Subject: Small dump truck robots for our earthwork laboratory

Hello,

Our university laboratory studies automated earthwork, and we need a small mobile robot in the form of a dump truck. It drives on a flat indoor floor with some dry sand spilled on it, is loaded by a small digger, and tips into a tray. We expect to build 20 a year.

Each trip carries 1 kg of dry sand, or 1.2 litres of lighter granules. The load must run out without help, over a tray rim 90 mm above the floor, with the pouring edge at least 25 mm beyond the truck's rear. The truck should reach 0.2 m/s and turn round in a lane 700 mm wide. With the bed down it must fit a shelf space 370 mm long, 230 mm wide and 220 mm high. Without its battery it may weigh 2.5 kg.

We already own 14.4 V V-mount packs of 50 Wh, up to 105 x 75 x 50 mm and 0.5 kg. One pack should last 1.5 hours and change without tools. Our software runs on a Raspberry Pi 4 (85 x 56 mm, holes on 58 x 49 mm); its USB and network sockets must stay within reach. Researchers will add their own sensors with M3 screws.

One switch on the truck must cut everything, whether the bed is up or down. If power fails, a raised bed may come down, but at least 15 mm must remain under its front edge for fingers.

A small sheet-metal and prototype workshop will make the parts. There is no money for moulds, and one technician assembles the trucks with hand tools. We aim at 2,500 euros a truck, without the pack.

Regards,
Laboratory manager

The designer's answer:

**What the truck weighs and where it must turn**

I begin with the loaded truck. If I hold it to about 1.85 kg, the pack adds 0.5 kg and the sand 1 kg: 3.35 kg, or 33 N.

The 700 mm lane settles the steering. With a wheelbase near 263 mm and 35° of lock, a steered axle turns about a point 263/tan 35° = 376 mm from the centreline, so the circle is over 900 mm wide. Two driven front wheels and two rear castors turn about the middle of the front axle instead. The farthest corner is the bed's lip, 75 mm out and 289 mm back: a radius of 299 mm and a circle of 600 mm. This also saves a steering motor.

The deck is 150 mm wide with the wheels outside it, which makes 204 mm over the tyres.

**Where the pack goes**

A pack lying under the bed is tempting. With its plate and wedge seat it is 50 + 18 = 68 mm thick, where the bed otherwise needs 17 mm. The bed's rim would rise from 170 to 221 mm, over the shelf limit, and spilled sand would fall on the contacts. So the pack stands over the driven wheels, in a cab open at the front and sides. Its plate is screwed to the front of the cab's wall, and the pack slides in from the left. A 50 mm pack ends 2 mm behind the cab's front edge.

The computer sits behind the same wall with its sockets to the left. Six 3.4 mm holes in the roof and three through floor and deck take the researchers' M3 screws.

**A bed that empties itself**

A square bed with a tailgate would hold half a litre more, but it needs a hinge, a latch and something to open it. I close the rear with a slope of 35° instead. The floor is 104 mm long, the walls are 72 mm high and 3 mm thick. Inside, that gives 69 mm x 149 mm mean length x 144 mm = 1.48 litres.

Lowered, the bed hangs 2° nose down. After 80° of tip the slope points 80 - 37 = 43° downward, against roughly 34° at which dry sand rests.

The tipping axis lies at the rear, 315 mm from the deck's front edge and 123.5 mm above the floor. Sand levelled parallel to the bed's floor has its centre 119 mm ahead of it: 9.81 N x 0.119 m = 1.17 N m. The bed is about 0.2 litres of plastic, 0.245 kg at 104 mm, and adds 0.25 N m. The lift therefore starts at 1.42 N m. An axis 60 mm further forward would halve that, but the lip would then come down to 55 mm above the floor and 18 mm inside the deck's rear edge. It would strike the deck. With the axis at the rear, the lip ends 114 mm up and 32 mm behind the deck.

The truck must not sit back while it pours. As it reverses, the castor wheels trail forward and touch the floor 299 mm from the front. All the sand at the lip gives 1 kg x 65 mm = 65 kg mm. The two wheel servos and the deck alone hold 113 kg mm against it.

**One servo for three axes**

I take a bus servo with its own gears, driver and encoder: 7.3 N m at stall, 1.46 N m rated, 53 rpm. It covers the 1.42 N m of the lift, which falls as the bed rises. A current limit of 2 A, stored in the servo, caps it at 3.3 N m.

The same servo drives each wheel. On an 85 mm tyre, 53 rpm gives 0.236 m/s. If the whole 33 N rested on the two driven wheels at a friction of 1, each would slip at 16.5 N x 0.0425 m = 0.70 N m, half the rating. One type means one spare and one kind of screw circle, 22 mm.

Each wheel servo hangs from an angle bracket under the deck. Eight M2.5 screws pass through cab floor and deck into nuts in these brackets, so one set joins all three layers. A turned hub joins the servo's horn to the bought wheel. The wheel overhangs on the servo's own bearing, which saves an outer support.

The tipping servo stands between two small angles. A U-shaped bracket holds the bed from the horn on one side and an idler on a ball bearing on the other, so a load lying to one side doesn't hang on the horn alone. The idler can slide 0.3 mm, which takes up the scatter of the bends.

The lowered bed lies on a rubber foot 15 mm high, 169 mm ahead of the axis. It carries 1.42/0.169 = 8.4 N, and the servo can idle.

When power fails, a raised bed falls onto this foot. The nose then lies 17 mm above the deck and may sink only 17 - 15 = 2 mm, which rubber alone can't promise. Two aluminium stops, 16.5 mm high, therefore stand beside the foot, 1 mm clear of the bed's floor. They catch it 174 mm ahead of the axis; the nose, at 186 mm, sinks 1 x 186/174 = 1.1 mm, and about 16 mm remain.

**Sheet, plastic and no moulds**

Deck, cab and brackets are 1.9 mm aluminium 5052-H32, laser cut and bent where needed; the brackets are black anodised. In steel, deck and cab alone would weigh 1.26 kg instead of 0.43 kg, and the truck would pass its 2.5 kg. For strength I put all 33 N at mid-span between the axles: 33 x 263.5/4 = 2,170 N mm. Even across the row of grommet holes, where 106 mm of width remains, that is 34 MPa, against a yield of about 190 MPa.

Bed and castor blocks are printed in PLA, since no mould can be paid for. The bed is printed standing on its front wall, so that floor, sides and slope rise without support. The hubs and the bed's stops are turned from 6061-T6. Wheels, castors, battery plate, converters and rubber foot are bought.

**Power and leads**

The pack feeds a fuse board through a polarised plug; a 15 A fuse comes first there, then the main switch. One converter gives 12 V at up to 15 A, which covers three stalled servos at 3 x 4.4 = 13.2 A. Another gives the computer 5 V. A bus board shares out the 12 V through a 2 A fuse for each servo. The fuses and small parts on both boards are not drawn. Boards and converters hang under the deck, which roofs them against sand. All three servo cases stand still, so no cable crosses a moving joint.

The switch sits under the deck's right edge, clear of the bed in every position.

**Assembly and service**

Nuts and standoffs are pressed in first, which is work for the sheet-metal workshop's press; the technician's hand tools do the rest. Then come the grommets, rest, stops, switch and boards, and the castors on their blocks. Cab and wheel drives follow; a ball-ended driver reaches the cab screws past the roof's side edge, leaning 18° at most. The battery plate goes on after them because it covers one of the right-hand ones, and it must come off again before the right wheel drive can. The tipping unit is built aside and screwed on from below. Wheels, leads and bed come last.

**Check against the request**

- Payload 1 kg: met within the servo's 3.3 N m limit, wherever the sand lies: all of it at the nose would ask 9.81 N x 0.186 m + 0.25 N m = 2.07 N m. Spread out, it asks 1.42 of the 1.46 N m rated, which is a thin margin; heaped against the front wall, it exceeds the rating briefly as the lift begins.
- Volume: met, 1.48 litres to the rim, or 1.39 litres when the fill lies truly level in the nose-down bed.
- Tray: met, lip at 114 mm and 32 mm beyond the deck's rear edge. The slope is steep enough for dry sand; a full discharge is to be tested.
- Speed: met by calculation. It is 0.236 m/s without load, so 0.2 m/s allows a drop of 15%; on a straight line from 53 rpm to the 7.3 N m at stall, even the 0.70 N m at which a wheel slips costs only 10%. To be tested loaded.
- Turning: met, 600 mm.
- Shelf: met, 333 x 204 x 191 mm, the height taken over the power lead.
- Mass: met by calculation. The parts add up to about 2.05 kg, more than the 1.85 kg I began with, so the 33 N become 35 N; that changes no choice. To be weighed.
- Pack life: not shown. 50 Wh/25 W = 2 hours by estimate, and 1.5 hours allow 33 W on average; but the servos alone draw about 2.5 A x 12 V = 30 W while they work, and the computer adds to that. The mean over a whole trip, waiting included, has to be worked out before release and tested. The pack changes without tools.
- Computer sockets and M3 places: met.
- Switch: met. It also cuts the computer without a shutdown.
- Finger room: met at rest, 17 mm under the nose, and by calculation on the stops, 16 mm. There is no brake, so a raised bed runs down when power goes; how far the printed floor gives on the stops in that fall, and whether the bed and the servo's gears bear the blow, has to be tested. On top of the rest and the stops themselves a fingertip has no room. This pinch point stays open: they must move back or get a guard, unless the laboratory, still to be asked, needs the room at the front edge only.
- Cost: not costed, so the 2,500 euros are open until parts and workshop hours are priced, before release. Printed plastics, bought wheels, one sheet thickness and one servo type serve it.

Other trade-offs: the servos have no seals, and only the bed shields the tipping servo from sand. The computer stands bare between cab and bed as the digger loads the truck. Covers for both are not in the model yet and must be worked out. The 30 mm castors suit a scatter of sand, not a heap. A servo's own 3 A socket bears the 4.4 A stall peak for seconds only. A 4 A fuse would let that current run on, so each servo has a 2 A blade fuse, which opens within seconds at 4.4/2 = 2.2 times its rating; all three servos have the 2 A limit stored in them, which spares the fuses in normal work. Below about 12.5 V the servo rail sinks with the pack, and the servos report this. Once they report less than 11.7 V for 5 seconds, about 12.2 V at the pack, the computer is to stop the wheels, lower the bed and shut down; this rule must still be written into the laboratory's software before release. Whether the shutdown comes before the pack's own protection cuts it off is to be tested with the laboratory's packs.

design.py (build123d, millimetres) builds the pieces and their assembly, and ends with product, the parts list, where each made piece names the folder of its shop programs. Its other words: bodies: what moves as one, the first standing still; joins: how the copies of a body hold; joints: a tree, each at 0 in the pose drawn; holds_by: the pair that keeps a setting, or hand, or load; stops: copies that meet at the end of a range; rolls: how it runs on the floor; cables: drawn only; order: each copy with the way it comes from, and how far; show: about six seconds of the product at work; along: threaded on before the wire is fixed; carries: the load of its use; yearly: how many are made in a year; spec: the ratings, loads, sizes and flows of such a product; drives: what moves each axis; tools: tool points with their payload. Part 1 of 2:

FILE: design.py
"""Small robot: two driven wheels under the cab, two castors and a tipping bed.

x points to the robot's left, y to the rear, z up; the deck's front edge lies at y = 0.
"""

import math

from build123d import *


UP = (Align.CENTER, Align.CENTER, Align.MIN)
DOWN = (Align.CENTER, Align.CENTER, Align.MAX)
SIDES = (1, -1)  # left, right

# Sheet and fasteners
T = 1.9  # the stock sheet nearest to 2 mm
BEND_R = T  # inside radius
CORNER_R = 3
M25, M25_CLEAR, M25_HEAD = 2.5, 2.9, 4.5
M3, M3_CLEAR, M4_CLEAR = 3, 3.4, 4.5
CLINCH_HOLE, CLINCH_D, CLINCH_H, CLINCH_SHANK = 4.2, 6.3, 1.5, 0.9  # self-clinching nuts M2.5 and M3
CLINCH_M4_HOLE, CLINCH_M4_D, CLINCH_M4_H = 5.4, 7.9, 2
STANDOFF_L = 6  # self-clinching standoff M2.5, from the sheet's far face
INSERT_D, INSERT_L = 5, 8  # heat-set insert M4
WASHER_M25, WASHER_M4 = (6, 2.7, 0.5), (9, 4.3, 0.8)  # ISO 7089: outside, bore, thickness
PCD, PCD_TURN = 22, -22.5  # bolt circle of the servo's horn and of the wheel and tipping brackets

# Deck and cab
WIDTH, DECK_L, DECK_Z = 150, 332, 72
DECK_TOP = DECK_Z + T
CAB_D, CAB_H = 72, 108
SPARE_X, SPARE_FRONT, SPARE_REAR = 69, 6, 56  # empty holes in roof and floor
NOTCH_X, NOTCH_W, NOTCH_Y = 35.5, 20, 54.5
NOTCH_DOWN = 10
MOUNT_X, MOUNT_Y = 54.5, 47.5  # centres of the two screw circles

# Bus servo of the X540 size: output along z, front face on z = 0, long end at -y
SERVO_W, SERVO_L, SERVO_D, SERVO_NOSE, SERVO_R = 33.5, 58.5, 44, 13.75, 3
SERVO_HOLE_X, SERVO_ROWS, SERVO_TAP = 13.5, (10.5, -41.5), 5.5  # M2.5 on 27 x 52, in both faces
HORN_D, HORN_T, HORN_H = 26, 5, 2.5
BOSS_D, BOSS_H, BOSS_BORE, BOSS_FIT = 10, 2, 5, 0.05  # the raised pilot of horn and idler
SHAFT_D, SHAFT_L, RECESS_GAP = 8, 10, 0.3
SERVO_SOCKET_Y, SERVO_SOCKET_Z = -27, -38
BEARING_D, BEARING_W, BEARING_RACE, BEARING_PRESS = 16, 5, 10.6, 0.008  # 688, on the servo's rear stub and in an M6 seat of the idler
IDLER_LIP, IDLER_RELIEF_D, IDLER_RELIEF = 1.5, 13.5, 0.5  # the seat's shoulder touches the outer ring only

# Wheel brackets
AXLE_Y, SERVO_FACE_X = 43.5, 73
BRACKET_FRONT, BRACKET_REAR, BRACKET_BELOW, BRACKET_WEB, HORN_CLEAR = 18, 46, 18, 37, 27.5

# Bought wheels: z is the axle, z = 0 lies on the horn
TYRE_D, TYRE_W, SHOULDER_W, SHOULDER_H, BEAD_EDGE = 85, 24, 4, 3, 1
GROOVE_PITCH, GROOVE_W, GROOVE_DEPTH = 5.8, 1, 1
TREAD_BLOCKS, SIPE_DEPTH, SIPES = 36, 0.8, ((1.4, 6.3), (0.8, 8))  # width and start of the notch between two blocks, and of the one in each
RIB_W, RIB_H = 6, 1.2  # the tyre's rib lies in a groove of the rim
RIM_D, RIM_BORE, RIM_IN, RIM_L, LIP_R = 67, 61, 3.5, 26, 1.4
WEB_IN, WEB_OUT, TYRE_MID, RIM_PILOT = 7.5, 11.5, 14.5, 10
WINDOW_AT, WINDOW_D = 32, 30
CUP_AT, CUP_D, CUP_DEPTH, SPOKE_HOLE, SPOKE_HOLE_AT, WEB_HOLE = 16.5, 11, 2, 3, 25, 4
SPOKES, SPOKE_TURN = 4, 15

# Wheel hub, between the X540 horn and the rim's four screws
HUB_D, HUB_BORE, NECK_D, NECK_L, HUB_EDGE, LEAD_IN = 40, 6, 28, 3, 0.3, 0.5  # the neck clears the servo's screws
HUB_RECESS, HUB_SINK_D, HUB_SEAT = BOSS_H + 0.5, 5, 4.5
SPIGOT_D, SPIGOT_L = RIM_PILOT - 0.1, 3
AXLE_Z = TYRE_D / 2
HORN_X = SERVO_FACE_X + HORN_H

# Bed: origin under the middle of its front wall
BED_H, BED_FLOOR, BED_WALL, SLOPE, BED_EDGE = 72, 104, 3, 35, 0.5
BED_TILT = 2  # lowered, its nose hangs a little
BED_HOLES_DOWN, BED_SINK_D, BED_SINK = 25, 9, 2.6  # from the lip, along the slope
PAD_T = 1.5  # seat of the tipping bracket
SLOPE_L = BED_H / math.sin(math.radians(SLOPE))
BED_L = BED_FLOOR + BED_H / math.tan(math.radians(SLOPE))

# Rubber rest, which carries the lowered bed by a pad under its nose
REST_AT, REST_D, REST_TOP_D, REST_H, REST_PAD = (0, 146), 20, 17, 15, 22
REST_HOLE, REST_SINK, REST_SEAT, REST_WASHER = 4.3, 9, 4.2, 10.6
STOPS_APART, STOP_D, STOP_H, STOP_TAP = 44, 10, 16.5, 9  # firm posts beside it, 1 mm clear of the lowered bed

# Tipping joint
TIP_Y, TIP_Z, TIP_RANGE = 315, 123.5, 80
YOKE_H, YOKE_R, YOKE_REAR, YOKE_SKIRT, YOKE_HOLES = 24.5, 15, 35, 8, 18
IDLER_FLOAT = 0.3  # the bearing slides on its stub to the bracket's width as bent
YOKE_IN = SERVO_D + 2 * HORN_H + IDLER_LIP + IDLER_FLOAT
YOKE_SLOT = BOSS_D + 0.2  # the cheeks slide on over the pilots of horn and idler
TIP_X = -(IDLER_LIP + IDLER_FLOAT) / 2  # middle of the servo, which leaves the bed centred
FOOT_L, FOOT_H, FOOT_BASE, FOOT_NUTS_IN, FOOT_NUTS_APART = 34, 15, 20, 11, 22

# Castors and their blocks
BLOCK, BLOCK_H = 50, 22
BLOCK_BORE, BLOCK_EDGE = 30, 0.5
CASTOR_X, CASTOR_Y = WIDTH / 2 - BLOCK / 2, DECK_L - BLOCK / 2
CASTOR_H = DECK_Z - BLOCK_H
CASTOR_TURN = 20
CASTOR_D, CASTOR_W, CASTOR_HUB, CASTOR_AXLE, CASTOR_TRAIL, AXLE_HEAD = 30, 16, 18, 4, 8, 3.5
CASTOR_PLATE, CASTOR_HOLES, CASTOR_T, RACE_D, RACE_H = 46, 34, 1.5, 27, 6

# V-mount battery plate: its back lies on z = 0, the battery slides in along -x
PLATE_L, PLATE_W, PLATE_T, PLATE_R, PLATE_Z = 124, 74, 11, 4, 133
PLATE_HOLES_X, PLATE_HOLES_Y, PLATE_SEAT = (57.5, -24), 28.5, 4
RAIL_H, RAIL_HALF, RAIL_END, RAIL_FLAT, RAIL_FOOT = 7, 22.5, 57, 2, -16
VEE_FLANK, VEE_UNDERCUT = ((14, 4.5), (40, 11), (62, 20)), 2  # the slot's curved flank, from its tip to its mouth
LEDGE_H, SEAM_Z, SEAM = 1, 7, 0.4
HOOD_L, HOOD_W, HOOD_H, HOOD_FOOT, HOOD_FOOT_H = 20, 60, 12.5, 7, 0.8
PLATE_SCREWS, PLATE_VENTS, VENT_D = [(53, 0), (-32, 23), (-32, -23), (-28, 9), (-28, -9)], [(-38, 32), (-13, 34)], 2.5
PIN_D, PIN_L, PIN_H, PINS = 3, 4, 8, (-20.5, -9, 0, 9, 20.5)
TAP_X, TAP_BODY, TAP_H, TAP_CAP, TAP_CAP_H = 37, 8, 13.5, 13, 4
TAP_PIN_D, TAP_PIN_L, TAP_PINS = 2.4, 7, [(-2, 0), (2, 0)]  # plus and minus
TAP_KEY, TAP_KEY_L, TAP_KEY_WALL, TAP_PLAY = (10, 7), 9, 0.9, 0.1  # a D-shaped shroud, longer than the pins, polarises the plug

# Raspberry Pi 4 B: 85 x 56 with holes on 58 x 49; origin at its corner, ports at +x
PI_L, PI_W, PI_T, PI_HOLES, PI_INSET = 85, 56, 1.5, (58, 49), 3.5
PI_X, PI_Z, PORT_OUT = -20, 127, 2.5
USB2_Y, USB3_Y, USB = 9, 27, (17.5, 14.4, 16)
NET_Y, NET = 45.75, (21.3, 16, 13.5)
HEADER_X, HEADER_Y, HEADER_PITCH, HEADER_BASE, HEADER_PIN, HEADER_PLUG_H = 32.5, 52.5, 2.54, 2.5, 0.64, 14
HEADER_PINS, KEY_PINS = 40, (1, 20, 30)  # these spare pins are clipped and their ways blanked: the plug seats in one place and one way round
POWER_WIRE, COMPUTER_WIRE, BUS_WIRE = 2.5, 1.8, 1.5  # over the insulation, for 1.5, 0.5 and 0.4 mm2
PLUG_GRIP = 0.04  # by how much a plug is tight

# Fuse board, bus board and converters, hung under the deck with their parts downward
BOARD_T, BOARD_HOLE, BOARD_INSET = 1.6, 2.7, 4
FUSE_AT, FUSE_SIZE, BUS_AT, BUS_SIZE = (-27, 184), (48, 48), (28, 189), (56, 70)
BATTERY_SOCKET, PADS_TO_5V, PADS_TO_12V, PADS_SWITCH = (6, -19), (-10, -19), (-6, 19), (19, 8)  # on the fuse board
BUS_SOCKETS = [(-8, 10), (-8, -2), (-8, 22)]  # on the bus board: left wheel, right wheel, bed
PI_SOCKET, PADS_FROM_12V = (-10.7, -29.5), (14, 29)
EH_PITCH, VH_PITCH, XT_PITCH, PITCH_12V, PITCH_5V = 2.5, 3.96, 5, 6, 4.6
VH_HOLE, XT_HOLE, WIRE_HOLE = 1.7, 1.8, 2.15
EH4, VH4, XH4, XT30 = (12.5, 4.6, 6, 8), (15.8, 8.5, 9.4, 15), (12.4, 5.8, 7, 9), (10.2, 5.2, 10, 15)  # socket's length, width, height; plug's height
SOCKET_WALL, SOCKET_FLOOR = 0.7, 1
BUCK_12V, BUCK_12V_AT, BUCK_12V_HOLES = (44, 36), (-10, 262), [(x, y) for x in (-18.5, 18.5) for y in (-14.5, 14.5)]
BUCK_5V, BUCK_5V_AT, BUCK_5V_HOLES = (26, 36), (-3, 120), [(-9.5, 14.5), (9.5, -5)]
TERMINAL_D, TERMINAL_H, TERMINAL_ENTRY = 8, 10, 4

# Main switch on an angle under the deck's right edge, out of the bed's way; grommets and cable clips
SWITCH_Y, SWITCH_DOWN, PANEL_L, PANEL_H, PANEL_BASE, PANEL_NUTS_IN, PANEL_NUTS_APART = 240, 23, 42, 40, 22, 14, 26
SWITCH_L, SWITCH_W, SWITCH_RIM, SWITCH_DEPTH, SWITCH_TILT = 31, 25, 2.2, 17, 8
SWITCH_CUT_L, SWITCH_CUT_W, SWITCH_PANEL_MIN, SWITCH_PANEL_MAX = 28.5, 22, 0.8, 3
SWITCH_TAB_W, SWITCH_TAB_L, SWITCH_TABS = 6.3, 9, [(0, 0), (10, 0)]
SWITCH_EASE = 0.2  # its cut-out is longer in sheet over 1.5
GROMMET_HOLE, GROMMET_BORE, GROMMET_D, GROMMET_LIP = 20, 15, 25, 2  # the leads pass with their plugs on
GROMMETS = [(-33, 104), (23, 108), (28, 266)]  # battery, computer, tipping servo
CLIPS_AT, CLIP_POST_D, CLIP_POST_L = [(-43.5, 126), (-10.5, 88)], 7.1, 16  # self-clinching standoffs M4: battery lead, both wheel leads
CLIP_D, CLIP_W, CLIP_T, CLIP_GAP, CLIP_HOLE, CLIP_REACH, CLIP_END = 5, 10, 1.2, 0.2, 4.4, 10.5, 5


def circle_of(count, turn, centre=(0, 0), d=PCD):
    angles = [math.radians(turn + k * 360 / count) for k in range(count)]
    return [(centre[0] + d / 2 * math.cos(a), centre[1] + d / 2 * math.sin(a)) for a in angles]


def grid_of(x, y, centre=(0, 0)):
    return [(centre[0] + i * x / 2, centre[1] + j * y / 2) for i in SIDES for j in SIDES]


def pair_of(centre, x, y=0):
    return [(centre[0] + s * x / 2, centre[1] + s * y / 2) for s in SIDES]


def board_holes(size):
    return grid_of(size[0] - 2 * BOARD_INSET, size[1] - 2 * BOARD_INSET)


def frame(origin, z, x=None):
    return Plane(origin=origin, x_dir=x, z_dir=z).location


def under_deck(x, y, turn=0):
    return Pos(x, y, DECK_TOP - STANDOFF_L) * Rot(0, 180, 0) * Rot(0, 0, turn)


def point(place, *at):
    return tuple((place * Pos(*at)).position)


# Where the units lie
FUSE_BOARD, BUS_BOARD = under_deck(*FUSE_AT), under_deck(*BUS_AT)
CONVERTER_12V, CONVERTER_5V = under_deck(*BUCK_12V_AT), under_deck(*BUCK_5V_AT, 180)
PLATE = frame((0, CAB_D - T, PLATE_Z), (0, -1, 0), (1, 0, 0))
PIN_SEATS = [frame((HOOD_L - 1 - PLATE_L / 2, y, PLATE_T + PIN_H), (1, 0, 0)) for y in PINS]  # on the plate
COMPUTER = frame((PI_X, CAB_D - T + STANDOFF_L, PI_Z + PI_W / 2), (0, 1, 0), (1, 0, 0))
TAP = PLATE * frame((TAP_X, PLATE_W / 2, PLATE_T / 2), (0, 1, 0), (1, 0, 0))
WHEEL_SERVOS = [frame((s * SERVO_FACE_X, AXLE_Y, AXLE_Z), (s, 0, 0), (0, 0, s)) for s in SIDES]
WHEELS = [frame((s * HORN_X, AXLE_Y, AXLE_Z), (s, 0, 0), (0, 1, 0)) * Rot(0, 0, SPOKE_TURN) for s in SIDES]
TIP_SERVO = frame((TIP_X - SERVO_D / 2, TIP_Y, TIP_Z), (-1, 0, 0), (0, -1, 0))
FEET = [Pos(TIP_X, TIP_Y, DECK_TOP) * Rot(0, 0, turn) * Pos(SERVO_D / 2 + T, 0) for turn in (0, 180)]
YOKE = Pos(0, TIP_Y, TIP_Z) * Rot(SLOPE + BED_TILT, 0, 0)
YOKE_EYES = [YOKE * frame((s * YOKE_IN / 2, 0, 0), (s, 0, 0), (0, 1, 0)) for s in SIDES]  # idler, horn
BED_SEAT = Pos(0, BED_FLOOR, 0) * Rot(SLOPE, 0, 0) * Pos(0, SLOPE_L - BED_HOLES_DOWN, -PAD_T)  # on the bed
BED = YOKE * Pos(0, YOKE_HOLES, YOKE_H) * BED_SEAT.inverse()
CASTORS = [Pos(s * CASTOR_X, CASTOR_Y, CASTOR_H) for s in SIDES]
FORKS = [place * Rot(0, 0, CASTOR_TURN - 90) for place in CASTORS]
BLOCKS = [place * Rot(0, 0, turn) for place, turn in zip(CASTORS, (0, 90))]
REST = Pos(*REST_AT, DECK_TOP)
PANEL = Pos(-WIDTH / 2, SWITCH_Y, DECK_Z) * Rot(0, 180, 0)
SWITCH = PANEL * frame((0, 0, SWITCH_DOWN), (1, 0, 0), (0, -1, 0))
CLIPS = [Pos(*p, DECK_TOP - CLIP_POST_L) * Rot(180, 0, 0) for p in CLIPS_AT]
SERVO_PLUGS = [
    servo * frame((s * (SERVO_W / 2 - EH4[2] + SOCKET_FLOOR), SERVO_SOCKET_Y, SERVO_SOCKET_Z), (s, 0, 0), (0, 1, 0))
    for servo, s in zip((*WHEEL_SERVOS, TIP_SERVO), (1, -1, 1))  # the wheel servos take their upper sockets
]

# Hole patterns that two pieces share; the cab's wall holes are (x, height over its underside)
MOUNT_HOLES = [p for s in SIDES for p in circle_of(4, PCD_TURN, (s * MOUNT_X, MOUNT_Y))]
FLOOR_SPARES = [(k * SPARE_X, SPARE_FRONT) for k in (-1, 0, 1)]
ROOF_SPARES = FLOOR_SPARES + [(x, SPARE_REAR) for x, _ in FLOOR_SPARES]
PLATE_HOLES = [(x, s * PLATE_HOLES_Y) for x in PLATE_HOLES_X for s in SIDES]
COMPUTER_HOLES = grid_of(*PI_HOLES, (PI_INSET + PI_HOLES[0] / 2, PI_W / 2))
WALL_HOLES = [(x, PLATE_Z + y - DECK_TOP) for x, y in PLATE_HOLES]
WALL_HOLES += [(PI_X + x, PI_Z + PI_W / 2 - y - DECK_TOP) for x, y in COMPUTER_HOLES]
BOARD_POSTS = [
    place * Pos(*p)
    for place, holes in ((FUSE_BOARD, board_holes(FUSE_SIZE)), (BUS_BOARD, board_holes(BUS_SIZE)), (CONVERTER_12V, BUCK_12V_HOLES), (CONVERTER_5V, BUCK_5V_HOLES))
    for p in holes
]
BRACKET_SERVO_HOLES = [(s * SERVO_HOLE_X, y) for y in SERVO_ROWS for s in SIDES]
FOOT_SERVO_HOLES = pair_of((0, TIP_Z - DECK_TOP + SERVO_ROWS[1]), 2 * SERVO_HOLE_X)
FOOT_HOLES = pair_of((-FOOT_NUTS_IN, 0), 0, FOOT_NUTS_APART)
PANEL_HOLES = pair_of((-PANEL_NUTS_IN, 0), 0, PANEL_NUTS_APART)
HORN_HOLES, WHEEL_HOLES = circle_of(4, 45), circle_of(SPOKES, 0, d=2 * CUP_AT)
CHEEK_HOLES = [circle_of(8, 0)[k] for k in (0, 1, 3, 4)]  # four of the horn's eight, all clear of the slot
YOKE_WEB_HOLES = circle_of(4, PCD_TURN, (0, YOKE_HOLES))
CASTOR_GRID = grid_of(CASTOR_HOLES, CASTOR_HOLES)
BLOCK_DIAGONAL = CASTOR_GRID[::3]
STOPS_AT = pair_of(REST_AT, STOPS_APART)


# ---------------------------------------------------------------- made pieces


def deck_holes():
    """Each diameter with its centres."""
    return {
        M25_CLEAR: MOUNT_HOLES + [point(foot, *p)[:2] for foot in FEET for p in FOOT_HOLES] + [point(PANEL, *p)[:2] for p in PANEL_HOLES],
        M3_CLEAR: FLOOR_SPARES,
        CLINCH_HOLE: [point(post, 0, 0)[:2] for post in BOARD_POSTS],
        M4_CLEAR: [point(place, *p)[:2] for place in CASTORS for p in CASTOR_GRID] + STOPS_AT,
        CLINCH_M4_HOLE: [REST_AT],
        CLIP_POST_D: CLIPS_AT,
        GROMMET_HOLE: GROMMETS,
    }


def make_deck():
    with BuildPart() as deck:
        with BuildSketch():
            RectangleRounded(WIDTH, DECK_L, CORNER_R, align=(Align.CENTER, Align.MIN))
            for d, centres in deck_holes().items():
                with Locations(*centres):
                    Circle(d / 2, mode=Mode.SUBTRACT)
        extrude(amount=T)
    return deck.part


def bent_section(centre, width, height):
    """A closed ring of sheet with these outer sizes; a bent piece is a part of it."""
    with BuildSketch() as ring:
        with Locations(centre):
            RectangleRounded(width, height, BEND_R + T)
            RectangleRounded(width - 2 * T, height - 2 * T, BEND_R, mode=Mode.SUBTRACT)
    return ring.sketch


def make_cab():
    with BuildPart() as cab:
        extrude(Plane.YZ * bent_section((0, CAB_H / 2), 2 * CAB_D, CAB_H), amount=WIDTH / 2, both=True)
        with BuildSketch():
            RectangleRounded(WIDTH, 2 * CAB_D, CORNER_R, align=(Align.CENTER, Align.MIN))
        extrude(amount=CAB_H, mode=Mode.INTERSECT)
        with Locations(Plane.XY.offset(T)):
            with Locations(*MOUNT_HOLES):
                Hole(M25_CLEAR / 2, T)
            with Locations(*FLOOR_SPARES):
                Hole(M3_CLEAR / 2, T)
        with Locations(*[(x, y, CAB_H) for x, y in ROOF_SPARES]):
            Hole(M3_CLEAR / 2, T)
        with Locations(Plane.XZ.offset(T - CAB_D)):
            with Locations(*WALL_HOLES):
                Hole(CLINCH_HOLE / 2, T)
        with Locations((NOTCH_X, NOTCH_Y, CAB_H)):  # way for the power plug
            Box(NOTCH_W, CAB_D, NOTCH_DOWN, align=(Align.CENTER, Align.MIN, Align.MAX), mode=Mode.SUBTRACT)
    return cab.part


def bracket_nuts(side):
    """Centres of the cab screws, from the top of a wheel bracket's outer face over the axle."""
    return circle_of(4, PCD_TURN, (side * (MOUNT_X - SERVO_FACE_X - T), MOUNT_Y - AXLE_Y))


def wheel_bracket(side):
    """An angle that hangs a servo under the deck; its origin lies over the axle, on its outer corner."""
    length, middle = BRACKET_FRONT + BRACKET_REAR, (BRACKET_REAR - BRACKET_FRONT) / 2
    axle = AXLE_Z - DECK_Z
    drop = BRACKET_BELOW - axle
    with BuildPart() as bracket:
        extrude(Plane.XZ * bent_section((-BRACKET_WEB, -drop), 2 * BRACKET_WEB, 2 * drop), amount=length, both=True)
        with BuildSketch(Plane.YZ):  # outline of the flange
            with Locations((middle, 0)):
                RectangleRounded(length, 2 * drop, CORNER_R)
        extrude(amount=-2 * BRACKET_WEB, mode=Mode.INTERSECT)
        with BuildSketch():  # outline of the web
            with Locations((0, middle)):
                RectangleRounded(2 * BRACKET_WEB, length, CORNER_R)
        extrude(amount=-drop, mode=Mode.INTERSECT)
        with Locations(Plane.YZ):
            with Locations((0, axle)):
                Hole(HORN_CLEAR / 2, T)
            with Locations(*[(-y, axle + x) for x, y in BRACKET_SERVO_HOLES]):
                Hole(M25_CLEAR / 2, T)
        if side < 0:
            mirror(about=Plane.YZ, mode=Mode.REPLACE)
        with Locations(*bracket_nuts(side)):  # both circles are turned the same way
            Hole(CLINCH_HOLE / 2, T)
    return bracket.part


def make_left_wheel_bracket():
    return wheel_bracket(1)


def make_right_wheel_bracket():
    return wheel_bracket(-1)


def small_angle(length, base, height, nuts, openings):
    """Its origin lies on its outer corner; nuts: centres in the base; openings: a sketch on the flange."""
    with BuildPart() as angle:
        extrude(Plane.XZ * bent_section((-base, height), 2 * base, 2 * height), amount=length / 2, both=True)
        with BuildSketch(Plane.YZ):  # outline of the flange
            RectangleRounded(length, 2 * height, CORNER_R)
            add(openings, mode=Mode.SUBTRACT)
        extrude(amount=-2 * base, mode=Mode.INTERSECT)
        with BuildSketch():  # outline of the base
            RectangleRounded(2 * base, length, CORNER_R)
            with Locations(*nuts):
                Circle(CLINCH_HOLE / 2, mode=Mode.SUBTRACT)
        extrude(amount=height, mode=Mode.INTERSECT)
    return angle.part


def make_servo_foot():
    """One of two angles that are set against the tipping servo's faces."""
    with BuildSketch() as holes:
        with Locations(*FOOT_SERVO_HOLES):
            Circle(M25_CLEAR / 2)
    return small_angle(FOOT_L, FOOT_BASE, FOOT_H, FOOT_HOLES, holes.sketch)


def make_switch_bracket():
    with BuildSketch() as cut_out:
        with Locations((0, SWITCH_DOWN)):
            Rectangle(SWITCH_CUT_L + SWITCH_EASE, SWITCH_CUT_W)
    return small_angle(PANEL_L, PANEL_BASE, PANEL_H, PANEL_HOLES, cut_out.sketch)


def yoke_tangent():
    """Where the slanted edge of the tipping bracket's cheek meets its round end: (y, z)."""
    knee = Vector(YOKE_REAR, YOKE_H - YOKE_SKIRT)
    angle = math.atan2(knee.Y, knee.X) - math.acos(YOKE_R / knee.length)
    return YOKE_R * math.cos(angle), YOKE_R * math.sin(angle)


def make_tipping_bracket():
    """A U over the servo's horn and idler; its origin lies on the tipping axis."""
    width = YOKE_IN + 2 * T
    with BuildPart() as yoke:
        extrude(Plane.XZ * bent_section((0, 0), width, 2 * YOKE_H), amount=2 * YOKE_REAR, both=True)
        with BuildSketch(Plane.YZ):
            with BuildLine():
                Polyline((-YOKE_R, 0), (-YOKE_R, YOKE_H), (YOKE_REAR, YOKE_H), (YOKE_REAR, YOKE_H - YOKE_SKIRT), yoke_tangent())
                ThreePointArc(yoke_tangent(), (0, -YOKE_R), (-YOKE_R, 0))
            make_face()
            with Locations((0, -YOKE_R)):
                SlotCenterToCenter(2 * YOKE_R, YOKE_SLOT, rotation=90, mode=Mode.SUBTRACT)
            with Locations(*CHEEK_HOLES):
                Circle(M25_CLEAR / 2, mode=Mode.SUBTRACT)
        extrude(amount=width, both=True, mode=Mode.INTERSECT)
        with Locations(*[(x, y, YOKE_H) for x, y in YOKE_WEB_HOLES]):
            Hole(CLINCH_HOLE / 2, T)
    return yoke.part


def make_bed():
    mitre = BED_WALL * math.tan(math.radians(SLOPE / 2))
    lip = BED_WALL / math.sin(math.radians(SLOPE))
    with BuildPart() as bed:
        with BuildSketch(Plane.YZ):
            Polygon((0, 0), (BED_FLOOR, 0), (BED_L, BED_H), (0, BED_H), align=None)
        extrude(amount=WIDTH / 2, both=True)
        chamfer(bed.faces().sort_by(Axis.Y)[0].edges(), BED_EDGE)
        with BuildSketch(Plane.YZ):
            Polygon((BED_WALL, BED_WALL), (BED_FLOOR - mitre, BED_WALL), (BED_L - lip, BED_H), (BED_WALL, BED_H), align=None)
        extrude(amount=WIDTH / 2 - BED_WALL, both=True, mode=Mode.SUBTRACT)
        with Locations((0, BED_L - 2 * BED_EDGE, BED_H)):  # a land on the pouring lip
            Box(WIDTH, lip, lip, align=(Align.CENTER, Align.MIN, Align.CENTER), mode=Mode.SUBTRACT)
        with BuildSketch(Plane(BED_SEAT)):  # pad on top of the bracket's web
            with Locations((0, (YOKE_REAR - YOKE_R) / 2 - YOKE_HOLES)):
                Rectangle(YOKE_IN, YOKE_REAR + YOKE_R)
        extrude(amount=PAD_T, taper=-45)
        with BuildSketch(Plane(BED.inverse() * REST).offset(REST_H)):  # pad that lies level on the rest
            Rectangle(REST_PAD, REST_PAD)
        extrude(amount=BED_WALL + 1, taper=-45)
        with Locations(BED_SEAT * Pos(0, 0, PAD_T + BED_WALL)):
            with Locations(*circle_of(4, PCD_TURN)):
                CounterBoreHole(M25_CLEAR / 2, BED_SINK_D / 2, BED_SINK, PAD_T + BED_WALL)
    return bed.part


def make_bed_stop():
    """One of two posts that catch a falling bed when the rubber gives."""
    with BuildPart() as stop:
        Cylinder(STOP_D / 2, STOP_H, align=UP)
        chamfer(stop.edges().filter_by(GeomType.CIRCLE), 0.5)
        Cylinder(4 / 2, STOP_TAP, align=UP, mode=Mode.SUBTRACT)  # tapped M4
    return stop.part


def make_castor_block():
    with BuildPart() as block:
        Box(BLOCK, BLOCK, BLOCK_H, align=UP)
        fillet(block.edges().filter_by(Axis.Z), BLOCK_EDGE * 2)
        Hole(BLOCK_BORE / 2)
        with Locations(*CASTOR_GRID):  # inserts for the castor
            Cylinder(INSERT_D / 2, INSERT_L + 1, align=UP, mode=Mode.SUBTRACT)
        with Locations(*[(x, y, BLOCK_H) for x, y in BLOCK_DIAGONAL]):  # inserts for the deck
            Cylinder(INSERT_D / 2, INSERT_L + 1, align=DOWN, mode=Mode.SUBTRACT)
        chamfer(block.faces().sort_by(Axis.Z)[0].outer_wire().edges(), BLOCK_EDGE)
    return block.part


def make_wheel_hub():
    """Centres on the horn's pilot, and centres the rim by its spigot."""
    r, neck, recess, spigot, top = HUB_D / 2, NECK_D / 2, BOSS_D / 2, SPIGOT_D / 2, WEB_IN + SPIGOT_L
    with BuildPart() as hub:
        with BuildSketch(Plane.XZ):
            Polygon(
                (HUB_BORE / 2, HUB_RECESS), (recess, HUB_RECESS), (recess, LEAD_IN), (recess + LEAD_IN, 0),
                (neck - HUB_EDGE, 0), (neck, HUB_EDGE), (neck, NECK_L), (r - HUB_EDGE, NECK_L), (r, NECK_L + HUB_EDGE),
                (r, WEB_IN - HUB_EDGE), (r - HUB_EDGE, WEB_IN), (spigot, WEB_IN), (spigot, top - LEAD_IN), (spigot - LEAD_IN, top),
                (HUB_BORE / 2, top), align=None,
            )
        revolve(axis=Axis.Z)
        with Locations((0, 0, WEB_IN)):
            with Locations(*HORN_HOLES):
                CounterBoreHole(M25_CLEAR / 2, HUB_SINK_D / 2, WEB_IN - HUB_SEAT, WEB_IN)
            with Locations(*WHEEL_HOLES):  # tapped
                Hole(M3 / 2, WEB_IN)
    return hub.part


def bare_board(size, holes):
    """holes: each diameter of the heavy solder pads with its centres."""
    with BuildPart() as board:
        with BuildSketch():
            RectangleRounded(*size, CORNER_R)
            for d, centres in {BOARD_HOLE: board_holes(size), **holes}.items():
                with Locations(*centres):
                    Circle(d / 2, mode=Mode.SUBTRACT)
        extrude(amount=BOARD_T)
    return board.part


def make_fuse_board():
    return bare_board(FUSE_SIZE, {WIRE_HOLE: pair_of(PADS_TO_12V, PITCH_12V) + pair_of(PADS_SWITCH, 0, PITCH_12V), XT_HOLE: pair_of(BATTERY_SOCKET, XT_PITCH)})


def make_bus_board():
    pins = [p for socket in BUS_SOCKETS for apart in (1, 3) for p in pair_of(socket, apart * VH_PITCH)]
    return bare_board(BUS_SIZE, {WIRE_HOLE: pair_of(PADS_FROM_12V, PITCH_12V), VH_HOLE: pins})


# ---------------------------------------------------------------- bought units


def make_rim():
    r, bore = RIM_D / 2, RIM_BORE / 2
    with BuildPart() as rim:
        with BuildSketch(Plane.XY.offset(WEB_IN)):  # web with four spokes
            Circle(bore + 1)
            with PolarLocations(WINDOW_AT, SPOKES, 180 / SPOKES):
                Circle(WINDOW_D / 2, mode=Mode.SUBTRACT)
            with PolarLocations(SPOKE_HOLE_AT, SPOKES):
                Circle(SPOKE_HOLE / 2, mode=Mode.SUBTRACT)
            with Locations(*HORN_HOLES):
                Circle(WEB_HOLE / 2, mode=Mode.SUBTRACT)
        extrude(amount=WEB_OUT - WEB_IN)
        with Locations(frame((0, 0, WEB_IN), (0, 0, -1))):
            CounterSinkHole(RIM_PILOT / 2, RIM_PILOT / 2 + LEAD_IN, WEB_OUT, 90)
        with Locations(*[(x, y, WEB_OUT) for x, y in WHEEL_HOLES]):
            CounterBoreHole(M3_CLEAR / 2, CUP_D / 2, CUP_DEPTH, WEB_OUT)
        with BuildSketch(Plane.XZ) as barrel:
            with Locations((bore, RIM_IN)):
                RectangleRounded(r - bore, RIM_L - RIM_IN, LIP_R, align=(Align.MIN, Align.MIN))
            with Locations((r, TYRE_MID)):
                Rectangle(2 * RIB_H, RIB_W, mode=Mode.SUBTRACT)
        revolve(barrel.sketch, axis=Axis.Z)
    return rim.part


def make_tyre():
    r, seat, half = TYRE_D / 2, RIM_D / 2, TYRE_W / 2
    crown, flank = (r, half - SHOULDER_W), (r - SHOULDER_H, half)
    with BuildPart() as tyre:
        with BuildSketch(Plane.XZ):
            with BuildLine():
                Polyline(flank, (seat + BEAD_EDGE, half), (seat, half - 2 * BEAD_EDGE), (seat, RIB_W / 2), (seat - RIB_H, RIB_W / 2), (seat - RIB_H, 0))
                Line((r, 0), crown)
                TangentArc(crown, flank, tangent=(0, 1))
                mirror(about=Plane.XZ)
            make_face()
            with Locations((r, -GROOVE_PITCH), (r, 0), (r, GROOVE_PITCH)):
                Rectangle(2 * GROOVE_DEPTH, GROOVE_W, mode=Mode.SUBTRACT)
        revolve(axis=Axis.Z)
        for k, (width, start) in enumerate(SIPES):
            with BuildPart(mode=Mode.PRIVATE) as sipe:  # a notch across both shoulders
                with BuildSketch(Plane.XZ):
                    Polygon(
                        (r + 1, start), (r + 1, half + 1), (flank[0] - 2 * SIPE_DEPTH, half + 1),
                        (r - 2 * SIPE_DEPTH, half - SHOULDER_W / 2), (r - SIPE_DEPTH, start), align=None,
                    )
                    mirror(about=Plane.XZ)
                extrude(amount=width / 2, both=True)
            with PolarLocations(0, TREAD_BLOCKS, k * 180 / TREAD_BLOCKS):
                add(sipe.part, mode=Mode.SUBTRACT)
    return tyre.part


def make_bed_rest():
    """A rubber foot, which points to -z."""
    with BuildPart() as foot:
        with Locations((0, 0, -REST_H / 2)):
            Cone(REST_TOP_D / 2, REST_D / 2, REST_H)
        fillet(foot.edges().group_by(Axis.Z)[0], 0.08 * REST_H + 0.3)
        with Locations((0, 0, -REST_H / 2)):
            Cylinder(REST_HOLE / 2, REST_H, mode=Mode.SUBTRACT)
        with Locations((0, 0, -(REST_H + REST_SEAT) / 2)):
            Cylinder(REST_SINK / 2, REST_H - REST_SEAT, mode=Mode.SUBTRACT)
        with Locations((0, 0, 0.5 - REST_SEAT)):
            Cylinder(REST_WASHER / 2, 1, mode=Mode.SUBTRACT)  # the washer, moulded in
    return foot.part


def make_bed_rest_washer():
    with BuildPart() as washer:
        with Locations((0, 0, 0.5 - REST_SEAT)):
            Cylinder(REST_WASHER / 2, 1)
            Cylinder(REST_HOLE / 2, 1, mode=Mode.SUBTRACT)
    return washer.part


def plug_section(size, grip=0):
    """A plug's outline; one cut corner keys it."""
    with BuildSketch() as section:
        Rectangle(size[0] - 2 * SOCKET_WALL + grip, size[1] - 2 * SOCKET_WALL + grip)
        chamfer(section.vertices().group_by(Axis.X)[0].sort_by(Axis.Y)[0], SOCKET_WALL)
    return section.sketch


def make_socket(size):
    with BuildPart() as socket:
        Box(*size[:3], align=UP)
        extrude(Pos(0, 0, SOCKET_FLOOR) * plug_section(size), amount=size[2], mode=Mode.SUBTRACT)
    return socket.part


def make_plug(size):
    with BuildPart() as plug:
        extrude(plug_section(size, PLUG_GRIP), amount=size[3])
        with Locations((0, 0, size[3])):  # grip
            Box(size[0], size[1] - SOCKET_WALL, SOCKET_FLOOR, align=DOWN)
    return plug.part


def make_servo_case():
    middle, recess = SERVO_NOSE - SERVO_L / 2, HORN_T - HORN_H + RECESS_GAP
    with BuildPart() as case:
        with BuildSketch():
            with Locations((0, middle)):
                RectangleRounded(SERVO_W, SERVO_L, SERVO_R)
        extrude(amount=-SERVO_D)
        with BuildSketch(Plane.XY.offset(-13), Plane.XY.offset(-32)):  # seams of the three-part case
            with Locations((0, middle)):
                Rectangle(SERVO_W + 1, SERVO_L + 1)
                RectangleRounded(SERVO_W - 0.6, SERVO_L - 0.6, SERVO_R, mode=Mode.SUBTRACT)
        extrude(amount=0.4, mode=Mode.SUBTRACT)
        with Locations(Pos(), Pos(0, 0, -SERVO_D) * Rot(0, 180, 0)):
            Hole(HORN_D / 2 + RECESS_GAP, recess)
            with Locations(*[(s * SERVO_HOLE_X, y) for s in SIDES for y in SERVO_ROWS]):
                Hole(M25 / 2, SERVO_TAP)
        Hole(SHAFT_D / 2 + 0.03, recess + SHAFT_L)
        with Locations((0, 0, recess - SERVO_D)):  # stub for the idler's bearing
            Cylinder(BEARING_RACE / 2, RECESS_GAP, align=DOWN)
            Cylinder(SHAFT_D / 2, RECESS_GAP + BEARING_W, align=DOWN)
        chamfer(case.faces().sort_by(Axis.Z)[0].edges(), 0.3)
        for s in SIDES:  # a bus socket in each long side
            floor = frame((s * (SERVO_W / 2 - EH4[2] + SOCKET_FLOOR), SERVO_SOCKET_Y, SERVO_SOCKET_Z), (s, 0, 0), (0, 1, 0))
            extrude(floor * plug_section(EH4), amount=EH4[2], mode=Mode.SUBTRACT)
    return case.part


def horn_disc(thickness):
    """Horn and idler alike: the face on z = 0, with its raised pilot and eight M2.5 on the bolt circle."""
    with BuildPart() as disc:
        Cylinder(HORN_D / 2, thickness, align=DOWN)
        chamfer(disc.faces().sort_by(Axis.Z)[-1].edges(), 0.3)
        Cylinder((BOSS_D - BOSS_FIT) / 2, BOSS_H, align=UP)
        chamfer(disc.faces().sort_by(Axis.Z)[-1].edges(), 0.3)
        with Locations((0, 0, BOSS_H)):
            Hole(BOSS_BORE / 2, BOSS_H)
        with PolarLocations(PCD / 2, 8):
            Hole(M25 / 2)
    return disc.part


def make_servo_horn():
    with BuildPart() as horn:
        add(horn_disc(HORN_T))
        with Locations((0, 0, -HORN_T)):
            Cylinder(SHAFT_D / 2, SHAFT_L, align=DOWN)
    return horn.part


def make_idler():
    seat = (BEARING_D - BEARING_PRESS) / 2
    with BuildPart() as idler:
        add(horn_disc(IDLER_LIP + BEARING_W))
        with Locations(frame((0, 0, -IDLER_LIP - BEARING_W), (0, 0, -1))):
            Hole(seat, BEARING_W)
            Hole(IDLER_RELIEF_D / 2, BEARING_W + IDLER_RELIEF)
        chamfer(idler.faces().sort_by(Axis.Z)[0].inner_wires().sort_by(SortBy.LENGTH)[-1].edges(), LEAD_IN)
    return idler.part


def make_ring(outside, bore, length, align=UP):
    with BuildPart() as ring:
        Cylinder(outside / 2, length, align=align)
        Hole(bore / 2)
    return ring.part


def make_castor_plate():
    with BuildPart() as plate:
        with BuildSketch():
            RectangleRounded(CASTOR_PLATE, CASTOR_PLATE, CORNER_R)
            with Locations(*CASTOR_GRID):
                Circle(M4_CLEAR / 2, mode=Mode.SUBTRACT)
        extrude(amount=-CASTOR_T)
        with Locations((0, 0, -CASTOR_T)):
            Cone(0.46 * RACE_D, 0.4 * RACE_D, RACE_H / 2 - 0.1, align=DOWN)  # upper ball race
            Cylinder(CASTOR_AXLE * 0.75, RACE_H + CASTOR_T + 0.1, align=DOWN)  # king pin
        with Locations((0, 0, -2 * CASTOR_T - RACE_H - 0.1)):
            Cone(CASTOR_AXLE, 1.3 * CASTOR_AXLE, CASTOR_T, align=DOWN)  # its riveted end
    return plate.part


CASTOR_AXLE_AT = Pos(-CASTOR_TRAIL, 0, CASTOR_D / 2 - CASTOR_H) * Rot(90, 0, 0)


def make_castor_fork():
    top, axle, outside = -CASTOR_T - RACE_H, CASTOR_D / 2 - CASTOR_H, CASTOR_HUB + 2 * CASTOR_T
    with BuildPart() as fork:
        with BuildSketch(Plane.YZ):  # a crown and two legs
            with Locations((0, top - CASTOR_H)):
                RectangleRounded(outside, 2 * CASTOR_H, 2 * CASTOR_T)
                RectangleRounded(CASTOR_HUB, 2 * (CASTOR_H - CASTOR_T), CASTOR_T, mode=Mode.SUBTRACT)
        extrude(amount=CASTOR_D, both=True)
        with BuildSketch(Plane.XZ):
            Polygon(
                (RACE_D / 2, top), (-RACE_D / 2, top), (-CASTOR_TRAIL - 1.3 * CASTOR_AXLE, axle),
                (-CASTOR_TRAIL + CASTOR_AXLE, axle - 0.8 * CASTOR_AXLE), (RACE_D / 2, top - RACE_H), align=None,
            )
            with Locations((-CASTOR_TRAIL, axle)):
                Circle(1.35 * CASTOR_AXLE)
        extrude(amount=CASTOR_D, both=True, mode=Mode.INTERSECT)
        with Locations((0, 0, top)):
            Cone(RACE_D / 2, 0.46 * RACE_D, RACE_H / 2, align=UP)  # lower ball race
            Hole(CASTOR_AXLE * 0.75 + 0.05, RACE_H)
        with Locations(CASTOR_AXLE_AT):
            Cylinder(CASTOR_AXLE / 2, outside)
            with Locations(Pos(0, 0, outside / 2), Pos(0, 0, -outside / 2) * Rot(180, 0, 0)):  # the axle's heads
                Cone(0.9 * CASTOR_AXLE, 0.6 * CASTOR_AXLE, AXLE_HEAD, align=UP)
    return fork.part


def make_castor_wheel():
    with BuildPart() as wheel:
        Cylinder(CASTOR_D / 2, CASTOR_W)
        fillet(wheel.edges().filter_by(GeomType.CIRCLE), 0.4 * CASTOR_W)
        with Locations((0, 0, CASTOR_W / 2), (0, 0, -CASTOR_W / 2)):
            Hole(CASTOR_D / 4, 1)
        Cylinder(1.2 * CASTOR_AXLE, CASTOR_HUB - 0.4)
        Hole(CASTOR_AXLE / 2 + 0.05)
    return wheel.part


def tap_section(inset):
    """The D of the power plug's shroud, that much smaller all round."""
    length, width = (size - 2 * inset for size in TAP_KEY)
    with BuildSketch() as section:
        Rectangle(length, width)
        fillet(section.vertices().group_by(Axis.X)[-1], 0.45 * width)
    return section.sketch


def make_battery_plate():
    """Takes the wedge and the contacts of a V-mount battery."""
    top, end, outlet = PLATE_T + RAIL_H, PLATE_L / 2, PLATE.inverse() * TAP
    with BuildPart() as plate:
        with BuildSketch():
            RectangleRounded(PLATE_L, PLATE_W, PLATE_R)
        extrude(amount=PLATE_T)
        fillet(plate.faces().sort_by(Axis.Z)[-1].edges(), 0.8)
        with BuildSketch(Plane.XY.offset(SEAM_Z)):  # seam between back and face
            Rectangle(PLATE_L + 1, PLATE_W + 1)
            RectangleRounded(PLATE_L - 2 * SEAM, PLATE_W - 2 * SEAM, PLATE_R - SEAM, mode=Mode.SUBTRACT)
        extrude(amount=SEAM, mode=Mode.SUBTRACT)
        with BuildSketch(Plane.XZ):  # raised seat of the wedge
            Polygon((RAIL_FOOT, PLATE_T), (RAIL_END + 3, PLATE_T), (RAIL_END, top), (RAIL_FLAT, top), align=None)
        extrude(amount=RAIL_HALF, both=True)
        fillet(plate.faces().sort_by(Axis.Z)[-1].edges().filter_by(Axis.Y).sort_by(Axis.X)[0], 30)
        for inset, z in ((0, top), (VEE_UNDERCUT, PLATE_T)):  # its undercut slot
            with BuildSketch(Plane.XY.offset(z)):
                with BuildLine():
                    flank = ThreePointArc(*[(x, y + inset) for x, y in VEE_FLANK])
                    Line(flank @ 0, ((flank @ 0).X, 0))
                    Line(flank @ 1, ((flank @ 1).X, 0))
                    mirror(about=Plane.XZ)
                make_face()
        loft(mode=Mode.SUBTRACT)
        with Locations((RAIL_END + 1.5, 0, PLATE_T)):  # ledge across the slot's mouth
            Box(2, 2 * RAIL_HALF - 1, LEDGE_H, align=UP)
        with Locations(Pos(40, -11.5, PLATE_T) * Rot(0, 0, -15)):  # latch
            Box(11, 9, RAIL_H - 2, align=UP)
            with Locations((0, 1, RAIL_H - 2)):
                Box(3, 9, 1.5, align=UP)
        with Locations((-end + HOOD_L / 2, 0, PLATE_T - 1)):  # hood over the contacts
            Box(HOOD_L - 2, HOOD_W, HOOD_H + 1, align=UP)
        fillet(plate.faces().sort_by(Axis.Z)[-1].edges(), 1.5)
        with Locations((-end + HOOD_L / 2, 0, PLATE_T + HOOD_H)):
            Box(1.5, HOOD_W, 1, align=DOWN, mode=Mode.SUBTRACT)
        with Locations((-end + HOOD_L - 1 + HOOD_FOOT / 2, 0, PLATE_T)):  # its foot, which runs into two of the rings
            Box(HOOD_FOOT, HOOD_W - 2, HOOD_FOOT_H, align=UP)
        with Locations((0, 0, PLATE_T)):
            with Locations(*PLATE_HOLES):
                CounterBoreHole(M3_CLEAR / 2, 3.1, PLATE_T - PLATE_SEAT, PLATE_T)
            with Locations(*[(x, s * y) for x, y in PLATE_VENTS for s in SIDES]):
                Hole(VENT_D / 2, 2)
            with Locations(*PLATE_SCREWS):  # the plate's own screws in their rings
                Cylinder(5.5, HOOD_FOOT_H, align=UP)
                Cylinder(4.2, 3, mode=Mode.SUBTRACT)
                with Locations((0, 0, -1.5)):
                    Cylinder(2.7, 1.8, align=UP)
                Box(3, 0.7, 1.6, mode=Mode.SUBTRACT)
                Box(0.7, 3, 1.6, mode=Mode.SUBTRACT)
        with Locations(*PIN_SEATS):
            Hole(PIN_D / 2, PIN_L)
        extrude(outlet * tap_section(-TAP_PLAY), amount=-TAP_KEY_L - TAP_PLAY, mode=Mode.SUBTRACT)  # power outlet: a D-shaped well round its contact block
        extrude(outlet * Pos(0, 0, -TAP_KEY_L - TAP_PLAY) * tap_section(TAP_KEY_WALL + TAP_PLAY), amount=TAP_KEY_L - TAP_KEY_WALL)
        with Locations(outlet):
            with Locations(*TAP_PINS):
                Hole(TAP_PIN_D / 2, TAP_PIN_L)
    return plate.part


def make_contact_pin(d, length):
    """Half of it stands out."""
    with BuildPart() as pin:
        Cylinder(d / 2, 2 * length)
        fillet(pin.faces().sort_by(Axis.Z)[-1].edges(), 0.4 * d)
    return pin.part


def make_power_plug():
    with BuildPart() as plug:
        with BuildSketch(Plane.XY.offset(TAP_H)):
            RectangleRounded(TAP_CAP, TAP_CAP, 2)
        extrude(amount=TAP_CAP_H / 2)
        extrude(plug.faces().sort_by(Axis.Z)[-1], amount=TAP_CAP_H / 2, taper=35)
        fillet(plug.faces().sort_by(Axis.Z)[-1].edges(), 0.5)
        with BuildSketch():
            RectangleRounded(TAP_BODY, TAP_BODY, 0.8)
        extrude(amount=TAP_H)
        extrude(tap_section(0), amount=-TAP_KEY_L)  # shroud
        extrude(Pos(0, 0, -TAP_KEY_WALL) * tap_section(TAP_KEY_WALL), amount=-TAP_KEY_L, mode=Mode.SUBTRACT)
        with Locations(*TAP_PINS):
            Cylinder(TAP_PIN_D / 2, 2 * TAP_PIN_L, mode=Mode.SUBTRACT)
    return plug.part


def make_computer_board():
    with BuildPart() as board:
        with BuildSketch():
            RectangleRounded(PI_L, PI_W, CORNER_R, align=(Align.MIN, Align.MIN))
            with Locations(*COMPUTER_HOLES):
                Circle(BOARD_HOLE / 2, mode=Mode.SUBTRACT)
        extrude(amount=PI_T)
        with Locations((4, PI_W / 2)):  # memory card
            Box(13, 12, 1.5, align=DOWN)
    return board.part


def make_block(length, width, height):
    """A chip or a small socket of the computer."""
    with BuildPart() as block:
        Box(length, width, height, align=UP)
        chamfer(block.faces().sort_by(Axis.Z)[-1].edges(), 0.3)
    return block.part


PORT = (Align.MAX, Align.CENTER, Align.MIN)  # a port's mouth lies on x = 0


def make_usb_shell():
    with BuildPart() as shell:
        Box(*USB, align=PORT)
        fillet(shell.edges().filter_by(Axis.X), 0.6)
        with Locations((0, 0, 0.7)):
            Box(USB[0] - 5, USB[1] - 1.6, USB[2] - 1.4, align=PORT, mode=Mode.SUBTRACT)
    return shell.part


def make_usb_insert():
    with BuildPart() as insert:
        with Locations((7 - USB[0], 0, 0.7)):
            Box(2, USB[1] - 1.6, USB[2] - 1.4, align=PORT)
        with Locations((-0.3, 0, 3.7), (-0.3, 0, 12.4)):  # two tongues
            Box(USB[0] - 7, 11, 1.9, align=PORT)
        with Locations((-0.3, 0, 6.6)):
            Box(USB[0] - 7, USB[1] - 1.6, 2.8, align=PORT)
    return insert.part


def make_network_socket():
    with BuildPart() as socket:
        Box(*NET, align=PORT)
        with Locations((0, 0, 4)):  # RJ45
            Box(15, 11.9, 7.5, align=PORT, mode=Mode.SUBTRACT)
        with Locations((0, 0, 1.2)):
            Box(15, 6.2, 3, align=PORT, mode=Mode.SUBTRACT)
    return socket.part


def header_way(number):
    """A pin's place from the middle of the header; even pins lie at the board's edge."""
    return ((number - 1) // 2 - (HEADER_PINS - 2) / 4) * HEADER_PITCH, (0.5 - number % 2) * HEADER_PITCH


HEADER_WAYS = [header_way(number) for number in range(1, HEADER_PINS + 1) if number not in KEY_PINS]


def make_computer_header():
    with BuildPart() as header:
        Box(HEADER_PINS / 2 * HEADER_PITCH, 2 * HEADER_PITCH, HEADER_BASE, align=UP)
        with Locations(*HEADER_WAYS):
            Box(HEADER_PIN, HEADER_PIN, HEADER_BASE + 6, align=UP)
    return header.part


def make_header_plug():
    with BuildPart() as plug:
        Box(HEADER_PINS / 2 * HEADER_PITCH, 2 * HEADER_PITCH, HEADER_PLUG_H, align=UP)
        with Locations(*HEADER_WAYS):
            Box(HEADER_PIN - PLUG_GRIP, HEADER_PIN - PLUG_GRIP, 7, align=UP, mode=Mode.SUBTRACT)
    return plug.part


def make_converter(size, holes, pitch, coil):
    """A step-down module with four screw terminals, whose wires enter from -y."""
    with BuildPart() as module:
        with BuildSketch():
            RectangleRounded(*size, 1.5)
            with Locations(*holes):
                Circle(BOARD_HOLE / 2, mode=Mode.SUBTRACT)
        extrude(amount=BOARD_T)
        with Locations((0, (TERMINAL_D - size[1]) / 2, BOARD_T)):
            Box(4 * pitch, TERMINAL_D, TERMINAL_H, align=UP)
            with GridLocations(pitch, 0, 4, 1):
                with Locations((0, 0, TERMINAL_H)):
                    Hole(0.35 * pitch, 2)
                with Locations((0, -TERMINAL_D / 2, TERMINAL_ENTRY)):
                    Box(0.6 * pitch, 2, 3.5, mode=Mode.SUBTRACT)
        with Locations((0, 0, BOARD_T)):
            with Locations((0, 1)):
                Box(coil, coil, coil / 2, align=UP)
            with Locations((0.5, 13), (7.5, 13)):
                Cylinder(3.15, 7.7, align=UP)
            with Locations((1 - size[0] / 2.6, -4), (1 - size[0] / 2.6, 4)):
                Box(4, 5, 1, align=UP)
    return module.part


def make_switch_housing():
    with BuildPart() as housing:
        with Locations((0, 0, SWITCH_RIM / 2)):
            Box(SWITCH_L, SWITCH_W, SWITCH_RIM)
        fillet(housing.edges().filter_by(Axis.Z), 1)
        chamfer(housing.faces().sort_by(Axis.Z)[-1].edges(), 0.5)
        with Locations((0, 0, -SWITCH_DEPTH / 2)):
            Box(SWITCH_CUT_L - 0.3, SWITCH_CUT_W - 0.3, SWITCH_DEPTH)
        with BuildSketch(Plane.XZ):  # snap wedges at both ends; their slopes take every panel thickness
            end = SWITCH_CUT_L / 2 - 0.2
            Polygon((end, -SWITCH_PANEL_MIN), (end + 0.75, -SWITCH_PANEL_MAX - 0.4), (end, -SWITCH_DEPTH * 0.65), align=None)
            mirror(about=Plane.YZ)
        extrude(amount=SWITCH_CUT_W * 0.22, both=True)
        with Locations((0, 0, -2.5 - SWITCH_L / 10)):  # well for the rocker
            Box(SWITCH_CUT_L - 2.3, SWITCH_CUT_W - 1.7, SWITCH_L, align=(Align.CENTER, Align.CENTER, Align.MIN), mode=Mode.SUBTRACT)
        with Locations(Location((0, 0, SWITCH_RIM / 2), (90, 0, 0))):
            Cylinder(0.65, SWITCH_CUT_W - 0.8, mode=Mode.SUBTRACT)  # the rocker's pivots snap in here
        with Locations(*[(x, y, -SWITCH_DEPTH - SWITCH_TAB_L / 2) for x, y in SWITCH_TABS]):
            Box(0.8, SWITCH_TAB_W, SWITCH_TAB_L)
        with Locations(*[Location((x, y, -SWITCH_DEPTH - SWITCH_TAB_L * 0.6), (0, 90, 0)) for x, y in SWITCH_TABS]):
            Cylinder(SWITCH_TAB_W / 7, 2, mode=Mode.SUBTRACT)
    return housing.part

def make_switch_rocker():
    r, slope = SWITCH_CUT_L / 2 - 1.3, math.tan(math.radians(SWITCH_TILT))
    top = SWITCH_RIM / 2 + 0.3  # height of the V's bottom above the pivot
    with BuildPart() as level:
        with BuildSketch(Plane.XZ):
            Circle(r)
            Polygon((0, top), (r, top + r * slope), (r, -2), (-r, -2), (-r, top + r * slope), align=None, mode=Mode.INTERSECT)
        extrude(amount=SWITCH_CUT_W / 2 - 1, both=True)
        with Locations(Location((0, 0, 0), (90, 0, 0))):
            Cylinder(0.6, SWITCH_CUT_W - 0.9)
        with BuildSketch(Plane(Location((0.55 * r, 0, top + 0.55 * r * slope), (0, -SWITCH_TILT, 0)))):
            Rectangle(r * 0.4, 0.6)  # I: on
        extrude(amount=-0.2, mode=Mode.SUBTRACT)
        with BuildSketch(Plane(Location((-0.55 * r, 0, top + 0.55 * r * slope), (0, SWITCH_TILT, 0)))):
            Circle(r * 0.2)  # O: off
            Circle(r * 0.2 - 0.5, mode=Mode.SUBTRACT)
        extrude(amount=-0.2, mode=Mode.SUBTRACT)
    with BuildPart() as rocker:
        with Locations(Location((0, 0, SWITCH_RIM / 2), (0, -SWITCH_TILT, 0))):
            add(level.part)
    return rocker.part


def make_grommet():
    with BuildPart() as grommet:
        with Locations((0, 0, GROMMET_LIP / 2), (0, 0, -T - GROMMET_LIP / 2)):
            Cylinder(GROMMET_D / 2, GROMMET_LIP)
        fillet(grommet.edges().filter_by(GeomType.CIRCLE), 0.4 * GROMMET_LIP)
        Cylinder(GROMMET_HOLE / 2, T, align=DOWN)
        Hole(GROMMET_BORE / 2)
    return grommet.part


def make_cable_clip():
    """A P-clip with its screw on the z axis and its loop at +x."""
    r, legs = CLIP_D / 2 + CLIP_T, 2 * CLIP_T + CLIP_GAP
    with BuildPart() as clip:
        with BuildSketch(Plane.XZ):
            with Locations((-CLIP_END, 0)):
                Rectangle(CLIP_END + CLIP_REACH, legs, align=(Align.MIN, Align.MIN))
            with Locations((CLIP_REACH, r)):
                Circle(r)
                Circle(CLIP_D / 2, mode=Mode.SUBTRACT)
            with Locations((-CLIP_END, CLIP_T)):
                Rectangle(CLIP_END + CLIP_REACH, CLIP_GAP, align=(Align.MIN, Align.MIN), mode=Mode.SUBTRACT)
        extrude(amount=CLIP_W / 2, both=True)
        fillet(clip.edges().filter_by(Axis.Z).group_by(Axis.X)[0], 0.4 * CLIP_W)
        Cylinder(CLIP_HOLE / 2, legs, align=UP, mode=Mode.SUBTRACT)
    return clip.part


# ---------------------------------------------------------------- fasteners


def make_cap_screw(d, length, head, key):
    """ISO 4762."""
    with BuildPart() as screw:
        Cylinder(head / 2, d, align=UP)
        Cylinder(d / 2, length, align=DOWN)
        ends = screw.faces().sort_by(Axis.Z)
        chamfer(ends[0].edges() + ends[-1].edges(), d / 10)
        with BuildSketch(Plane.XY.offset(d)):
            RegularPolygon(key / 2, 6, major_radius=False)
        extrude(amount=-0.55 * d, mode=Mode.SUBTRACT)
    return screw.part


def make_pan_screw(d=4, length=8, head=8, height=3.1):
    """ISO 7045."""
    with BuildPart() as screw:
        Cylinder(head / 2, height, align=UP)
        fillet(screw.faces().sort_by(Axis.Z)[-1].edges(), height / 2)
        Cylinder(d / 2, length, align=DOWN)
        chamfer(screw.faces().sort_by(Axis.Z)[0].edges(), d / 10)
        with Locations(Pos(0, 0, height), Pos(0, 0, height) * Rot(0, 0, 90)):
            Box(d, d / 4, height, mode=Mode.SUBTRACT)
    return screw.part


def make_clinch_nut(d, hole=CLINCH_HOLE, body=CLINCH_D, height=CLINCH_H):
    with BuildPart() as nut:
        Cylinder(body / 2, height, align=UP)
        Cylinder(hole / 2, CLINCH_SHANK, align=DOWN)
        Hole(d / 2)
    return nut.part


FLIP = Rot(180, 0, 0)
BED_SCREW_SEATS = [YOKE * Pos(*p, YOKE_H + PAD_T + BED_WALL - BED_SINK) for p in YOKE_WEB_HOLES]
COMPUTER_TOP = COMPUTER * Pos(0, 0, PI_T)
PORTS = [COMPUTER_TOP * Pos(PI_L + PORT_OUT, y) for y in (USB2_Y, USB3_Y, NET_Y)]
HEADER_PLUG = COMPUTER_TOP * Pos(HEADER_X, HEADER_Y, HEADER_BASE)
FUSE_TOP, BUS_TOP = FUSE_BOARD * Pos(0, 0, BOARD_T), BUS_BOARD * Pos(0, 0, BOARD_T)

if __name__ == "__main__":
    screw_6, screw_8 = (make_cap_screw(M25, length, M25_HEAD, 2) for length in (6, 8))
    screw_m3, wheel_screw, screw_m4 = make_cap_screw(M3, 8, 5.5, 2.5), make_pan_screw(M3, 6, 5.6, 2.4), make_pan_screw()
    nut, nut_m3, nut_m4 = make_clinch_nut(M25), make_clinch_nut(M3), make_clinch_nut(4, CLINCH_M4_HOLE, CLINCH_M4_D, CLINCH_M4_H)
    standoff, insert = make_ring(CLINCH_HOLE, M25, STANDOFF_L), make_ring(INSERT_D, 4, INSERT_L, DOWN)
    case, horn, rim, tyre, foot = make_servo_case(), make_servo_horn(), make_rim(), make_tyre(), make_servo_foot()
    hub, washer, stop = make_wheel_hub(), make_ring(*WASHER_M25), make_bed_stop()
    clip_post, clip, clip_washer = make_ring(CLIP_POST_D, 4, CLIP_POST_L), make_cable_clip(), make_ring(*WASHER_M4)
    block, castor, fork, castor_wheel = make_castor_block(), make_castor_plate(), make_castor_fork(), make_castor_wheel()
    pin, plug_pin = make_contact_pin(PIN_D, PIN_L), make_contact_pin(TAP_PIN_D, TAP_PIN_L)
    usb_shell, usb_insert, grommet = make_usb_shell(), make_usb_insert(), make_grommet()
    bus_socket, bus_plug, servo_plug = make_socket(VH4), make_plug(VH4), make_plug(EH4)
